**Background**

Machine builders need to know when a cam, slide or clamp jaw has reached its place. Limit switches do this today, but their contacts wear and coolant gets into them. We want a cylindrical inductive proximity sensor of M12 size to replace them. It is normally open and works on DC. It must run on the two cores that the limit switch used, in series with a relay or a controller input.

**Goals**

- Detect the standard mild steel target, 12 x 12 x 1 mm, at a rated 2 mm, also with the face flush in steel.
- Let the fitter set the sensor over at least 25 mm in a bracket up to 4 mm thick.
- Show its state by a lamp that can be seen from any side.
- Keep its type marking readable once mounted.
- Work with the two cores either way round, and survive a shorted load.
- Reach a junction box 4.5 m away.

**Constraints**

- Volume: 100,000 a year.
- Mounting: M12 x 1 thread to IEC 60947-5-2, through existing bracket holes of 12.2 to 12.7 mm. Fitters use 17 mm spanners and may tighten to 10 N m.
- Body no longer than 60 mm.
- Supply 12 to 48 V DC; load 3 to 100 mA.
- At most 0.8 mA through the load when off, and at most 5 V lost across the sensor when on.
- Ambient temperature -25 to +70 °C.
- Sealed to IP68, under 1 m of water.
- A pull of 80 N on the connection, as in IEC 60947-5-2, must not damage it.

# The design

### What the bracket, the water and the wiring demand

Tightening is the largest load. With dry friction of 0.2, 10 N m gives a clamp of 10,000 / (0.16 + 0.2 x (0.58 x 11.35 + 6.8)) = 3.5 kN. That stretches the body between its two nuts. The 80 N pull must bypass the solder joints. Water at 1 m adds only 0.1 bar, so sealing is a matter of leak paths, not strength.

With two wires, the sensor lives on the leakage when off and on the voltage drop when on. At full load it turns about 4.8 V x 0.1 A = 0.48 W into heat, which must leave through the body.

### Getting the field out of a metal tube

A coil in a half pot core faces forwards and rings at about 800 kHz. A target drains the tank, its swing shrinks and a trigger flips. The metal barrel screens the field sideways, so the face may sit flush in steel.

| Choice | Alternative | Why it loses |
|---|---|---|
| Plastic face cup in an open barrel | Closed brass face, 0.8 mm | Skin depth in brass at 800 kHz is about 0.15 mm, so the face stops the field |
| 7.4 mm core inside a cup | 9.2 mm core straight in the bore, behind a flat disc | Ferrite stands 0.1 mm from brass instead of 1.0 mm, and the head can't be potted and trimmed on its own |
| 9.4 mm bore | 10.0 mm bore, for a wider board | Tension at the thread root reaches 308 MPa before any twist; the brass yields at about 310 |
| Resin-filled rear | O-ring on the cap's plug | A 0.75 mm groove leaves 0.3 mm of the plug's 1.04 mm wall, and breaks into the board's grooves |
| Fixed cable | Plug connector | Adds contacts and a seal, and still needs a 4.5 m lead |

### The sensing head

The coil has 30 turns of litz, 8 strands of 0.05 mm. Each strand is thinner than the 0.07 mm skin depth of copper here. At an estimated 18 uH, 2.2 nF tunes it to 800 kHz. Its spool sits on the core's 2.6 mm post.

The cup's face is 0.8 mm thick and the spool's flange 0.6 mm, so the coil starts 1.4 mm behind the surface. I would like it nearer, because distance costs range, but I keep both walls thick enough to mould reliably.

The cup slips into the barrel with 0.05 mm a side. Only a bead 7.6 to 8.4 mm behind the face is pressed, by 0.08 mm on diameter. The core ends at 4.8 mm and the first resin at 6 mm, so the press squeezes neither.

A copper foil shield surrounds the oscillator from 5 to 17.5 mm. Its 10° seam keeps it from forming a closed turn. It stands 0.9 mm clear of the barrel.

### A thin barrel under 10 N m

The thread root is about 10.7 mm, so the section is π/4 x (10.7² - 9.4²) = 20.5 mm². The clamp gives 171 MPa of tension, and with the thread's twist about 195 MPa. Half-hard C360 yields at about 310 MPa.

The thread runs from 0.6 to 42 mm. Behind it, a plain band 10.6 mm across and 6 mm long carries the label. Face rim and cap are 10.8 mm across, so both pass a nut's 10.9 mm thread bore.

Each nut is 3.5 mm thick, with a 15.5 mm round collar toward the bracket. In the largest hole the collar's flat bears on π/4 x (14.7² - 12.7²) = 43 mm², which is 81 MPa.

### Board, lamp and cable in one bore

The 0.8 mm board is 46.5 mm long and 7.8 mm wide. Its nose sits in a groove in the core's back. Its tail forks round the 4 mm cable, which can therefore run on the axis. Prongs and cable nearly divide the cap in two, so each side gets its own yellow LED, just beyond the barrel's end. The translucent cap spreads the light.

A diode bridge accepts either polarity. When off, a regulator feeds the circuit from the leakage. When on, a transistor carries the load and keeps a small voltage for the circuit. An overload makes the output drop out and retry.

### Pieces at 100,000 a year

| Piece | Material | Process | What it asks of the shape |
|---|---|---|---|
| Barrel | brass C360, nickel plated | turned from tube | straight bore, chamfered thread |
| Lock nut (2) | brass C260, nickel plated | cold headed, pierced, bored, tapped | rounded corners, no undercut |
| Face cup | PBT-GF30 | injection moulded | draft inside; side jaws behind the rim |
| Pot core | MnZn ferrite | pressed, fired, pole faces ground | slots along the pressing axis; loose fits |
| Spool | PA6 | injection moulded | parts through its axis |
| Coil | copper litz | machine wound | room to spare |
| Board | FR4 | etched, placed, reflowed | low parts that clear the bore |
| Shield | copper foil | blanked, formed, varnished | plain rectangle |
| Coil resin | epoxy | poured under vacuum | ways in through the core |
| End cap | PA6 | injection moulded | grooves along the pull; side pin for the port |
| Potting | polyurethane | poured under vacuum | port at the highest point |
| Label | polyester film | die cut, wrapped | plain band |

The 2 x 0.34 mm² PVC cable, the litz and the electronic parts are bought.

### Trim first, close afterwards

1. Wind the spool, glue it into the core, glue on the board in a jig and solder the coil's leads.
2. Slide the shield over the core to the board's shoulders, solder its drain wire, fit the cup, then pour and cure the first resin.
3. With the head in a brass sleeve, laser-trim a resistor until the target switches at 2.1 mm. No trimming hole is then needed in the finished body.
4. Thread the cable through cap and barrel and solder it.
5. Press the barrel over the bead, then press in the cap.
6. Fill through the cap's port, face down.
7. Test, label, and run the nuts on over the face.

### Check against the brief

- **2 mm range, flush:** to be tested. Each head is trimmed to 2.1 mm; the 1.4 mm coil depth eats into the margin. Estimated drift over temperature is 4%, which leaves 2.02 mm.
- **Setting, 25 mm:** met. 40.1 mm of full thread, less two nuts and a 4 mm bracket, leaves 29.1 mm.
- **Lamp from any side:** to be tested; there is one LED on each side.
- **Marking:** met for room, with a 5.8 mm wide label behind the thread. Whether the print reads well and outlasts coolant is still to be tested.
- **Either polarity, shorted load:** to be tested. The estimated trip is 200 mA, falling to 130 mA with the board at 95 °C.
- **Reach, 4.5 m:** met, with 4.9 m of jacketed cable outside.
- **Thread, holes, spanner:** met. M12 x 1 passes the 12.2 mm hole, and the nuts are 17 mm across flats.
- **10 N m:** to be tested dry, missed with oily threads. The free tube sees 195 MPa, but under a nut the thread flanks also squeeze the wall by about 3,500 x tan 30° / (2π x 3.5 x 0.65) = 140 MPa. Combined, that is about 285 MPa against 310. At an oily friction of 0.15 the clamp rises to 4.6 kN and the combined stress to about 370 MPa, so the wall yields. The barrel needs a stronger metal or a smaller bore before release.
- **Length, 60 mm:** met, 54 mm.
- **Supply and load range:** to be tested.
- **Leakage, 0.8 mA:** to be tested; estimated 0.35 mA.
- **Drop, 5 V:** missed in one corner. The estimate is 4.8 V at 100 mA, but about 5.07 V at -25 °C with the worst diodes, until the board warms. Before release the bridge must get diodes with a lower forward drop, whose leakage when hot still keeps the off current within 0.8 mA. The model still lacks these diodes.
- **-25 to +70 °C:** to be tested.
- **IP68:** to be tested. It rests on the resin's bond to barrel, cup and jacket.
- **80 N pull:** to be tested. The bond on 6.6 mm of jacket carries 80 / (π x 4 x 6.6) = 1 MPa.

Being potted, a failed sensor can't be repaired. The plastic face must never be struck by the target.

design.py (build123d, millimetres) builds the pieces and their assembly, and ends with product, the parts list, where each made piece names the folder of its shop programs. Its other words: bodies: what moves as one, the first standing still; joins: how the copies of a body hold; joints: a tree, each at 0 in the pose drawn; after: joints that move first; flexible: thin and springy; stops: copies that meet at the end of a range; cables: drawn only; order: each copy with the way it comes from, and how far; show: about six seconds of the product at work; stands: false if it is held, hung or bolted down; mounted: what a wall, door or bench holds; comes_out: pulls right out; along: threaded on before the wire is fixed; in_place: wound, tied or threaded where it sits; yearly: how many are made in a year; spec: the ratings, loads, sizes and flows of such a product; harnesses: wires and cables with their ends, holds and runs, cut to length; fills: oil, gas, sand, potting or vacuum in a vessel, not drawn.

FILE: design.py
"""Inductive proximity sensor: M12, flush, two-wire DC, normally open, with 5 m of cable."""
from math import cos, radians, sin

from build123d import *


# Round pieces stand on Z, with the sensing face at z = 0.
DRAFT = 0.5

# Barrel: ISO 965 M12 x 1, body to IEC 60947-5-2
THREAD_D, PITCH, THREAD_END, THREAD_CHAMFER = 12, 1, 42, 0.6
BAND_D, BARREL_END, LABEL_W = 10.6, 48, 5.8
BORE_D, LEAD_IN = 9.4, 0.1
LABEL_T, LABEL_WRAP = 0.05, 358

# Lock nuts: ISO 272 spanner size 17
NUT_AF, NUT_CORNERS, NUT_HEX, NUT_T = 17, 18.8, 2.8, 3.5
COLLAR_D, COLLAR_R = 15.5, 0.4
FRONT_NUT, REAR_NUT = 12, 25  # their outer faces

# Face cup: it slips into the barrel, and only a bead behind core and first fill is pressed
FACE_D, RIM_T, FACE_R = 10.8, 0.6, 0.2
FACE_T, CUP_BORE, FIRST_FILL = 0.8, 7.6, 6
CUP_PLAY, PRESS, BEAD_Z, BEAD_W, BEAD_RAMP = 0.1, 0.08, 7.6, 0.8, 0.6
CUP_END = BEAD_Z + BEAD_W + BEAD_RAMP

# Half pot core, spool and coil
CORE_D, CORE_H, WINDOW_D, WINDOW_H, POST_D = 7.4, 4, 5.8, 2.9, 2.6
SLOT_W, SLOT_R, NOSE_GROOVE = 1.8, 1.9, 0.3
SPOOL_BORE, SPOOL_HUB, SPOOL_D, SPOOL_L, FLANGE_T = 2.8, 4, 5.6, 2.7, 0.6
CORE_BACK, COIL_BACK = FACE_T + CORE_H, FACE_T + SPOOL_L - FLANGE_T

# End cap
CAP_D, CAP_END, CAP_R, CAP_TAPER, BOSS_D, BOSS_END = 10.8, 52.7, 0.8, 1.5, 6, 54
CAP_BORE, CAP_FLOOR, PORT_D, PORT_Z = 7.4, 51.6, 1.6, 50.7
SPIGOT_L, RIBS, RIB_D, RIB_RAMP, RIB_PRESS = 3, 8, 0.6, 1, 0.3
CABLE_MOUTH, CABLE_LEAD, GROOVE_MOUTH, GROOVE_LEAD = 4.5, 0.6, 1.9, 1.5  # lead-ins for cable and board

# Board, shield and resin
BOARD_W, BOARD_T, BOARD_END, FORK_W, FORK_ROOT, GROOVE_PLAY = 7.8, 0.8, 51, 4.2, 41.5, 0.3
BOARD_NOSE, NOSE_END, NOSE_W, TAIL_W, EDGE_RAMP = CORE_BACK - NOSE_GROOVE, 17.5, 7.4, 6.8, 1
BOARD_EDGE = [(BOARD_END, TAIL_W / 2), (BOARD_END - EDGE_RAMP, BOARD_W / 2), (NOSE_END + EDGE_RAMP, BOARD_W / 2),
              (NOSE_END, NOSE_W / 2), (BOARD_NOSE, NOSE_W / 2)]
COIL_PAD, SHIELD_PAD, CABLE_PAD = 9, 20.5, 38
LED_X, LED_Y, LED_ROOM = 48.8, (BOARD_W + FORK_W) / 4, (0.7, 1.2, 1.4)
SHIELD_D, SHIELD_T, SHIELD_L, SHIELD_WRAP = 7.5, 0.05, 12.5, 350
PARTS_FROM, PARTS_H = 6.5, 4.4  # one room in the potting for all the board's parts

# Fine leads inside, as (along, up)
COIL_LEADS = [(COIL_BACK, 2.4), (5.5, 2.4), (COIL_PAD, BOARD_T / 2)]
DRAIN = [(NOSE_END - 0.5, SHIELD_D / 2), (SHIELD_PAD, BOARD_T / 2)]
CHANNEL = 1.3

CABLE_D, CORE_WIRE_D, STRAND_D = 4, 1.55, 0.8
JACKET_START, JACKET_BED, CORE_BEND, ON_PAD = 45, 7.5, 41, 1.2
AXIS_Z = NUT_AF / 2
TO_HANK = [(56, 0, AXIS_Z), (62, 1.5, AXIS_Z), (73, 8, 7.5), (83, 21, 6), (84.5, 40, 4), (80, 57, 3)]
HANK_X, HANK_Y, HANK_START = 13, 68, 5
HANK = [  # radius and height at each quarter of its 17 turns
    (59, 2), (48, 2), (47, 2), (45, 2), (47, 2), (45, 2), (41, 2), (39, 2),
    (32, 2), (38, 2), (37, 2), (35, 6), (37, 6), (40, 6), (39, 7), (40, 6),
    (42, 5), (44, 6), (43, 6), (45, 7), (48, 6), (51, 8), (46, 11), (45, 11),
    (46, 10), (45, 11), (42, 10), (41, 10), (41, 10), (41, 10), (36, 11), (37, 11),
    (37, 11), (37, 14), (36, 17), (38, 15), (36, 15), (39, 19), (35, 25), (39, 21),
    (41, 15), (41, 14), (41, 14), (44, 15), (45, 15), (45, 17), (44, 18), (43, 19),
    (45, 19), (56, 26), (50, 24), (53, 19), (53, 14), (56, 18), (49, 20), (48, 17),
    (49, 17), (50, 15), (48, 16), (49, 13), (50, 12), (54, 12), (54, 15), (53, 12),
    (54, 11), (57, 8), (51, 11), (54, 8), (57, 8), (57, 2),
]
FROM_HANK = [(-27, 122, 2), (-41, 106, 2), (-43, 85, 2), (-41.5, 64, 2), (-42.5, 51, 2)]
# Each core: insulated length, bared strands, and the cut insulation that is left on its tip
BROWN = ([(-42.5, 45), (-38, 36), (-32, 25), (-31, 9), (-31.5, 0)], [(-31.5, 0), (-31.5, -5), (-29.5, -8.5)],
         [(-29.5, -8.5), (-25, -12.5), (-20.5, -17), (-18, -23), (-16.5, -33)])
BLUE = ([(-43, 45), (-42, 33), (-42, 24), (-46.5, 14), (-47, 5.5)], [(-47, 5.5), (-47, -4.5)],
        [(-47, -4.5), (-46.5, -11), (-46, -17), (-43, -23), (-37.5, -30.5)])

BASE = (Align.CENTER, Align.CENTER, Align.MIN)


def make_barrel():
    band, crest, bore = BAND_D / 2, THREAD_D / 2, BORE_D / 2
    with BuildPart() as barrel:
        with BuildSketch(Plane.XZ):
            Polygon((bore + LEAD_IN, RIM_T), (crest - THREAD_CHAMFER, RIM_T), (crest, RIM_T + THREAD_CHAMFER),
                    (crest, THREAD_END - (crest - band)), (band, THREAD_END), (band, BARREL_END),
                    (bore + LEAD_IN, BARREL_END), (bore, BARREL_END - 3 * LEAD_IN), (bore, RIM_T + 3 * LEAD_IN), align=None)
        revolve(axis=Axis.Z)
    return barrel.part


def make_nut():
    with BuildPart() as nut:
        with BuildSketch():
            RegularPolygon(NUT_AF / 2, 6, major_radius=False)
            Circle(NUT_CORNERS / 2, mode=Mode.INTERSECT)
        extrude(amount=NUT_HEX)
        Cylinder(COLLAR_D / 2, NUT_T, align=BASE)  # bears on the bracket
        fillet(nut.edges().sort_by(Axis.Z)[-1], COLLAR_R)
        Hole(THREAD_D / 2)
    return nut.part


def cup_room(level):
    """The inside of the face cup, from its floor to that level."""
    with BuildPart() as room:
        with BuildSketch(Plane.XY.offset(FACE_T)):
            Circle(CUP_BORE / 2)
        extrude(amount=level - FACE_T, taper=-DRAFT)
    return room.part


def make_face_cup():
    rim, wall, bead = FACE_D / 2, (BORE_D - CUP_PLAY) / 2, (BORE_D + PRESS) / 2
    with BuildPart() as cup:
        with BuildSketch(Plane.XZ):
            Polygon((0, 0), (rim, 0), (rim, RIM_T), (wall, RIM_T), (wall, BEAD_Z - BEAD_RAMP), (bead, BEAD_Z),
                    (bead, BEAD_Z + BEAD_W), (wall, CUP_END), (0, CUP_END), align=None)
        revolve(axis=Axis.Z)
        fillet(cup.edges().sort_by(Axis.Z)[0], FACE_R)
        add(cup_room(CUP_END), mode=Mode.SUBTRACT)
        with Locations((0, 0, BEAD_Z + BEAD_W)):  # leads the shield in
            Cone(CUP_BORE / 2, CUP_BORE / 2 + 2 * LEAD_IN, BEAD_RAMP, align=BASE, mode=Mode.SUBTRACT)
    return cup.part


def lead_slots():
    """Two openings that let the resin in; the coil's leads leave by the upper one."""
    with BuildSketch() as slots:
        with PolarLocations(SLOT_R, 2, start_angle=90):
            Rectangle(CORE_D / 2, SLOT_W, align=(Align.MIN, Align.CENTER))
    return slots.sketch


def make_pot_core():
    with BuildPart() as core:
        Cylinder(CORE_D / 2, CORE_H, align=BASE)
        with BuildSketch():
            Circle(WINDOW_D / 2)
            Circle(POST_D / 2, mode=Mode.SUBTRACT)
        extrude(amount=WINDOW_H, mode=Mode.SUBTRACT)
        extrude(lead_slots(), CORE_H, mode=Mode.SUBTRACT)
        with Locations((0, 0, CORE_H - NOSE_GROOVE)):  # takes the board's nose
            Box(CORE_D, BOARD_T + GROOVE_PLAY, NOSE_GROOVE, align=BASE, mode=Mode.SUBTRACT)
    return core.part


def make_spool():
    with BuildPart() as spool:
        with Locations((0, 0, SPOOL_L - FLANGE_T)):
            Cylinder(SPOOL_D / 2, FLANGE_T, align=BASE)
        extrude(lead_slots(), SPOOL_L, mode=Mode.SUBTRACT)
        Cylinder(SPOOL_HUB / 2, SPOOL_L, align=BASE)
        Cylinder(SPOOL_D / 2, FLANGE_T, align=BASE)
        Hole(SPOOL_BORE / 2)
    return spool.part


def make_coil():
    with BuildPart() as coil:
        Cylinder(SPOOL_D / 2, SPOOL_L - 2 * FLANGE_T, align=BASE)
        Hole(SPOOL_HUB / 2)
    return coil.part


def make_board():
    """Lies along X. The nose carries the shield, and the cable enters the fork; each prong carries an LED into the cap."""
    with BuildPart() as board:
        with BuildSketch():
            Polygon(*BOARD_EDGE, *[(x, -y) for x, y in reversed(BOARD_EDGE)], align=None)
            with Locations((BOARD_END, 0)):
                SlotOverall(2 * (BOARD_END - FORK_ROOT), FORK_W, mode=Mode.SUBTRACT)
        extrude(amount=BOARD_T)
    return board.part


def wrap(inner_d, thickness, length, angle):
    """A film rolled about Z, with its seam toward -Y."""
    with BuildPart() as film:
        with BuildSketch(Plane.XZ.rotated((0, 0, 90 - angle / 2))), Locations((inner_d / 2, 0)):
            Rectangle(thickness, length, align=Align.MIN)
        revolve(axis=Axis.Z, revolution_arc=angle)
    return film.part


def make_shield():
    """The board's nose and the cup's bore centre it, well clear of the barrel; the open seam stops eddy currents."""
    return wrap(SHIELD_D, SHIELD_T, SHIELD_L, SHIELD_WRAP)


def make_label():
    return wrap(BAND_D, LABEL_T, LABEL_W, LABEL_WRAP)


def spigot():
    """The cap's plug: its body keeps the liquid resin in, and crush ribs grip; all end in a ramp."""
    rib_l = SPIGOT_L - BEAD_RAMP - RIB_RAMP
    with BuildPart() as plug:
        Cylinder((BORE_D + PRESS) / 2, SPIGOT_L - BEAD_RAMP, align=BASE)
        with Locations((0, 0, SPIGOT_L - BEAD_RAMP)):
            Cone((BORE_D + PRESS) / 2, (BORE_D - CUP_PLAY) / 2, BEAD_RAMP, align=BASE)
        with PolarLocations((BORE_D + RIB_PRESS - RIB_D) / 2, RIBS, start_angle=180 / RIBS):
            Cylinder(RIB_D / 2, rib_l, align=BASE)
            with Locations((0, 0, rib_l)):
                Cone(RIB_D / 2, RIB_D / 6, RIB_RAMP, align=BASE)
    return plug.part


def cap_room():
    """The inside of the end cap, with flared grooves for the board and a hole that slides on the cable."""
    mouth = BARREL_END - SPIGOT_L
    with BuildPart() as room:
        with BuildSketch(Plane.XY.offset(mouth)):
            Circle(CAP_BORE / 2)
        extrude(amount=CAP_FLOOR - mouth, taper=DRAFT)
        fillet(room.edges().sort_by(Axis.Z)[-1], CAP_R / 2)
        with BuildSketch(Plane.XY.offset(mouth)):
            Rectangle(BOARD_W + GROOVE_PLAY, BOARD_T + GROOVE_PLAY)
        extrude(amount=CAP_FLOOR - mouth, taper=DRAFT)
        with BuildSketch(Plane.XY.offset(mouth)):
            Rectangle(BOARD_W + GROOVE_PLAY, GROOVE_MOUTH)
        with BuildSketch(Plane.XY.offset(mouth + GROOVE_LEAD)):
            Rectangle(BOARD_W, BOARD_T)
        loft()
        with Locations((0, 0, CAP_FLOOR)):
            Cylinder(CABLE_D / 2, BOSS_END - CABLE_LEAD - CAP_FLOOR, align=BASE)
            Cone(CABLE_MOUTH / 2, CABLE_D / 2, CABLE_LEAD, align=BASE)
    return room.part


def make_end_cap():
    with BuildPart() as cap:
        with BuildSketch(Plane.XY.offset(BARREL_END)):
            Circle(CAP_D / 2)
        extrude(amount=CAP_END - BARREL_END, taper=CAP_TAPER)
        fillet(cap.edges().sort_by(Axis.Z)[-1], CAP_R)
        with BuildSketch(Plane.XY.offset(CAP_END)):
            Circle(BOSS_D / 2)
        extrude(amount=BOSS_END - CAP_END, taper=CAP_TAPER)
        fillet(cap.edges().sort_by(Axis.Z)[-1], CAP_R / 2)
        add(Pos(0, 0, BARREL_END) * Rot(180, 0, 0) * spigot())
        add(cap_room(), mode=Mode.SUBTRACT)
        with Locations((0, 0, BOSS_END - CABLE_LEAD)):
            Cone(CABLE_D / 2, CABLE_MOUTH / 2, CABLE_LEAD, align=BASE, mode=Mode.SUBTRACT)
        with BuildSketch(Plane.XZ), Locations((0, PORT_Z)):  # fill port underneath
            Circle(PORT_D / 2)
        extrude(amount=CAP_D, mode=Mode.SUBTRACT)
    return cap.part


# Places in the sensor's own frame
ON_FLOOR = Pos(0, 0, FACE_T)
ON_SPOOL = Pos(0, 0, FACE_T + FLANGE_T)
ON_NOSE = Pos(0, 0, NOSE_END - SHIELD_L)
ON_AXIS = Plane((0, -BOARD_T / 2, 0), x_dir=(0, 0, 1), z_dir=(0, 1, 0)).location


def lead_channels():
    """The room of the coil's two leads and the shield's drain wire in the resin."""
    with BuildPart() as channels:
        with BuildSketch(Plane.ZY):
            for a, b in (COIL_LEADS[:2], COIL_LEADS[1:], DRAIN):
                SlotCenterPoint((Vector(a) + Vector(b)) / 2, b, CHANNEL if a in COIL_LEADS else CHANNEL / 2)
        extrude(amount=CHANNEL / 2, both=True)
    return channels.part


def make_coil_resin():
    """The first fill: it beds coil, core, the board's nose and the shield's rim in the cup."""
    with BuildPart() as resin:
        add(cup_room(FIRST_FILL))
        add([ON_FLOOR * make_pot_core(), ON_FLOOR * make_spool(), ON_SPOOL * make_coil(), ON_AXIS * make_board(),
             ON_NOSE * make_shield(), lead_channels()], mode=Mode.SUBTRACT)
    return resin.part


def make_potting():
    """The main fill: it seals both ends, grips the cable and leads the LEDs' light to the cap."""
    with BuildPart() as resin:
        add(cup_room(CUP_END))
        split(bisect_by=Plane.XY.offset(FIRST_FILL))
        with Locations((0, 0, BEAD_Z + BEAD_W)):
            Cylinder(BORE_D / 2, CAP_FLOOR - BEAD_Z - BEAD_W, align=BASE)
        with BuildSketch(Plane.XZ), Locations((0, PORT_Z)):  # plugs the fill port
            Circle(PORT_D / 2)
        extrude(amount=CAP_D / 2 - 2 * LEAD_IN)
        add([make_face_cup(), make_end_cap(), ON_NOSE * make_shield(), ON_AXIS * make_board(), lead_channels()], mode=Mode.SUBTRACT)
        with BuildSketch(Plane.XY.offset(PARTS_FROM)):
            Circle(SHIELD_D / 2)
            Rectangle(BOARD_W, PARTS_H, mode=Mode.INTERSECT)
        extrude(amount=FORK_ROOT - PARTS_FROM, mode=Mode.SUBTRACT)
        with Locations((LED_Y, BOARD_T / 2, LED_X), (-LED_Y, -BOARD_T / 2, LED_X)):
            Box(*LED_ROOM, mode=Mode.SUBTRACT)
        with Locations((0, 0, FORK_ROOT)):
            Cylinder(CABLE_D / 2, BOSS_END - FORK_ROOT, align=BASE, mode=Mode.SUBTRACT)
    return resin.part


if __name__ == "__main__":
    lying = Pos(0, 0, AXIS_Z) * Plane.YZ.location
    nut = make_nut()
    assembly = Compound(children=[
        lying * make_barrel(),  # Barrel-1
        lying * Pos(0, 0, FRONT_NUT) * nut,  # Lock nut-1
        lying * Pos(0, 0, REAR_NUT) * Rot(180, 0, 0) * nut,  # Lock nut-2
        lying * make_face_cup(),  # Face cup-1
        lying * ON_FLOOR * make_pot_core(),  # Pot core-1
        lying * ON_FLOOR * make_spool(),  # Spool-1
        lying * ON_SPOOL * make_coil(),  # Coil-1
        lying * ON_AXIS * make_board(),  # Board-1
        lying * ON_NOSE * make_shield(),  # Shield-1
        lying * make_coil_resin(),  # Coil resin-1
        lying * make_end_cap(),  # End cap-1
        lying * make_potting(),  # Potting-1
        lying * Pos(0, 0, (THREAD_END + BARREL_END - LABEL_W) / 2) * make_label(),  # Label-1
    ])

BACK, FRONT = [1, 0, 0], [-1, 0, 0]
TURN = 360 / PITCH  # degrees of a nut for each mm
NUT_GAP, NUT_OFF, NUT_HOME = REAR_NUT - FRONT_NUT - 2 * NUT_T, -20, THREAD_END - REAR_NUT


def axis(x, up=0):
    return [x, 0, AXIS_Z + up]


def floor(points):
    return [[x, y, CORE_WIRE_D / 2] for x, y in points]


def rounded(points):
    """A smooth way along the points, by cutting their corners twice."""
    for _ in range(2):
        cuts = [[a + (b - a) * t for a, b in zip(p, q)] for p, q in zip(points, points[1:]) for t in (0.25, 0.75)]
        points = [points[0], *cuts, points[-1]]
    return points


def hank():
    turns = rounded([(radians(HANK_START + 90 * k), r, z) for k, (r, z) in enumerate(HANK)])
    return [(HANK_X + r * cos(a), HANK_Y + r * sin(a), z) for a, r, z in turns]


def run(start, length, points, end):
    return {"via": [start, length, *points, end], "dressed": True}


def tip(points, d, finish):
    way = [Vector(p) for p in floor([points[0], *points, points[-1]])]
    return {"d": d, "finish": finish, "through": [["sensor", p, (b - a).normalized()] for a, p, b in zip(way, way[1:], way[2:])]}


product = {
    "name": "Inductive proximity sensor M12",
    "yearly": 100000,
    "pieces": {
        "Barrel": {"folder": "barrel", "material": "brass C360", "finish": "nickel", "threads": [
            {"male": True, "d": THREAD_D, "pitch": PITCH, "from": [0, 0, RIM_T], "to": [0, 0, THREAD_END]}]},
        "Lock nut": {"folder": "nut", "material": "brass C260", "finish": "nickel", "threads": [
            {"male": False, "d": THREAD_D, "pitch": PITCH, "from": [0, 0, 0], "to": [0, 0, NUT_T]}]},
        "Face cup": {"folder": "face_cup", "material": "PBT-GF30", "finish": "#45484a plastic"},
        "Pot core": {"folder": "pot_core", "material": "ceramic ferrite MnZn", "finish": "dark grey"},
        "Spool": {"folder": "spool", "material": "PA6", "finish": "white plastic"},
        "Coil": {"folder": "coil", "material": "copper winding", "finish": "copper"},
        "Board": {"folder": "board", "material": "FR4", "finish": "green"},
        "Shield": {"folder": "shield", "material": "copper", "finish": "copper"},
        "Coil resin": {"folder": "coil_resin", "material": "cast epoxy", "finish": "black plastic"},
        "End cap": {"folder": "end_cap", "material": "PA6", "finish": "translucent white plastic"},
        "Potting": {"folder": "potting", "material": "cast polyurethane", "finish": "clear"},
        "Label": {"folder": "label", "material": "polyester film", "finish": "#1c447e plastic", "flexible": True},
    },
    "bodies": {"sensor": ["Barrel-1"], "front nut": ["Lock nut-1"], "rear nut": ["Lock nut-2"]},
    "joins": [
        ["Coil-1", "Spool-1", "glue"],  # self-bonding litz
        ["Spool-1", "Pot core-1", "glue"], ["Label-1", "Barrel-1", "glue"],
        ["Board-1", "Pot core-1", "glue"],  # in a jig that holds the board on the core's axis
        ["Face cup-1", "Barrel-1", "press"], ["End cap-1", "Barrel-1", "press"],
        *[["Coil resin-1", copy, "glue"] for copy in ("Face cup-1", "Pot core-1", "Spool-1", "Coil-1", "Board-1", "Shield-1")],
        *[["Potting-1", copy, "glue"] for copy in ("Barrel-1", "Face cup-1", "End cap-1", "Board-1", "Shield-1")],
    ],
    "joints": [
        {"name": "front nut", "type": "screw", "on": "sensor", "moves": "front nut", "at": axis(FRONT_NUT), "axis": BACK,
         "pitch": PITCH, "range": [NUT_OFF * TURN, (NUT_HOME + NUT_GAP) * TURN], "after": {"rear nut": NUT_HOME * TURN}, "comes_out": True},
        {"name": "rear nut", "type": "screw", "on": "sensor", "moves": "rear nut", "at": axis(REAR_NUT), "axis": BACK,
         "pitch": PITCH, "range": [-REAR_NUT * TURN, (NUT_HOME + NUT_T) * TURN], "after": {"front nut": NUT_OFF * TURN}, "comes_out": True},
    ],
    "stops": [{"joint": "front nut", "at": (NUT_HOME + NUT_GAP) * TURN, "between": ["Lock nut-1", "Lock nut-2"]}],
    "order": [
        {"put": ["Spool-1"]},
        {"put": ["Coil-1"], "in_place": "wound"},
        {"put": ["Pot core-1"], "from": BACK, "travel": 10},
        {"put": ["Board-1"], "from": BACK, "travel": 10},
        {"put": ["Shield-1"], "from": FRONT, "travel": 20},  # over the core, up to the board's shoulders
        {"put": ["Face cup-1"], "from": FRONT, "travel": 15},
        {"put": ["Coil resin-1"], "in_place": "poured"},  # once it has cured, the range is trimmed with the head in a brass sleeve
        {"put": ["Barrel-1"], "from": BACK, "travel": 60},
        {"put": ["End cap-1"], "from": BACK, "travel": 15},
        {"put": ["Potting-1"], "in_place": "poured"},
        {"put": ["Label-1"], "in_place": "wound"},  # rolled on, on its own adhesive
        {"put": ["Lock nut-2"], "from": FRONT, "travel": 30},
        {"put": ["Lock nut-1"], "from": FRONT, "travel": 20},
    ],
    "harnesses": [
        {"name": "Coil leads", "after": "Board-1",
         "ends": {"coil": {"on": "Coil-1", "by": "lead", "at": axis(*COIL_LEADS[0]), "out": BACK, "row": [0, 1, 0], "pitch": 0.6},
                  "pads": {"board": "Board-1", "ref": "L1", "out": [-2, 0, 1]}},
         "runs": [run("coil", 6, [axis(*COIL_LEADS[1])], "pads")],
         "wires": [["TANK", "coil.1", "pads.1", "AWG38 orange", 0.01], ["GND", "coil.2", "pads.2", "AWG38 orange", 0.01]]},
        {"name": "Drain wire", "after": "Shield-1",
         "ends": {"foil": {"on": "Shield-1", "by": "solder", "at": axis(*DRAIN[0]), "out": [1, 0, -1]},
                  "pad": {"board": "Board-1", "ref": "J3", "out": [-1, 0, 1]}},
         "runs": [run("foil", 4, [], "pad")],
         "wires": [["GND", "foil.1", "pad.1", "AWG36 black", 0.01]]},
        {"name": "Cable", "after": "Coil resin-1",  # cap and barrel already hang on it when it is soldered
         "ends": {"plus": {"board": "Board-1", "ref": "J1", "out": [3, 0, 1]},
                  "minus": {"board": "Board-1", "ref": "J2", "out": [3, 0, -1]},
                  "inner": {"by": "strip", "at": axis(JACKET_START), "along": BACK},
                  "outer": {"by": "strip", "at": FROM_HANK[-1], "along": [0, -1, 0]},
                  "brown": {"by": "open", "at": floor(BROWN[0])[-1], "out": [0, 1, 0]},
                  "blue": {"by": "open", "at": floor(BLUE[0])[-1], "out": [0, 1, 0]}},
         "holds": {"cap": {"by": "End cap-1", "at": axis(JACKET_START + JACKET_BED), "along": BACK, "after": "End cap-1"}},
         "runs": [run("plus", 7, [axis(CORE_BEND, ON_PAD)], "inner"), run("minus", 7, [axis(CORE_BEND, -ON_PAD)], "inner"),
                  ["inner", JACKET_BED, "cap"],
                  run("cap", 4945, rounded(TO_HANK + hank() + FROM_HANK)[4:-3], "outer"),  # the hank lies loose
                  run("outer", 53, rounded(floor(BROWN[0]))[3:-3], "brown"), run("outer", 46, rounded(floor(BLUE[0]))[3:-3], "blue")],
         "cables": [{"kind": "2x0.34 PVC cable", "d": CABLE_D, "from": "inner", "to": "outer", "amps": 0.1}],
         "wires": [
             ["BROWN", "plus.1", "inner.1", "0.34 mm2 brown", 0.1], ["BROWN", "outer.1", "brown.1", "0.34 mm2 brown", 0.1],
             ["BLUE", "minus.1", "inner.2", "0.34 mm2 blue", 0.1], ["BLUE", "outer.2", "blue.1", "0.34 mm2 blue", 0.1]]},
    ],
    "cables": [tip(BROWN[1], STRAND_D, "copper"), tip(BROWN[2], CORE_WIRE_D, "brown plastic"),  # the cores' half-stripped tips
               tip(BLUE[1], STRAND_D, "copper"), tip(BLUE[2], CORE_WIRE_D, "blue plastic")],
    "fills": [{"in": "Barrel-1", "of": "potting", "litres": 0.0008}],  # the resin between the board's parts
    "show": [{"move": {"front nut": NUT_OFF * TURN}, "seconds": 1.5},
             {"move": {"front nut": 2 * TURN, "rear nut": -TURN}, "seconds": 1.5},
             {"light": True, "seconds": 1.2}, {"light": False, "seconds": 0.6}, {"light": True, "seconds": 1.2}],
    "stands": False, "mounted": ["Barrel-1"],  # through a bracket, which the two nuts clamp
    "spec": {"mates": [["Barrel-1", "sensor M12"]], "volts": 24, "watts": 0.5, "ip": 68,  # 12 to 48 V, in series with its load
             "loads": [{"on": "Lock nut-1", "newtons": 3500, "way": FRONT},  # tightened to 10 N m
                       {"on": "Lock nut-2", "newtons": 3500, "way": BACK},
                       {"on": "End cap-1", "newtons": 80, "way": BACK}]},  # the cable pull of IEC 60947-5-2, which the potting shares
}
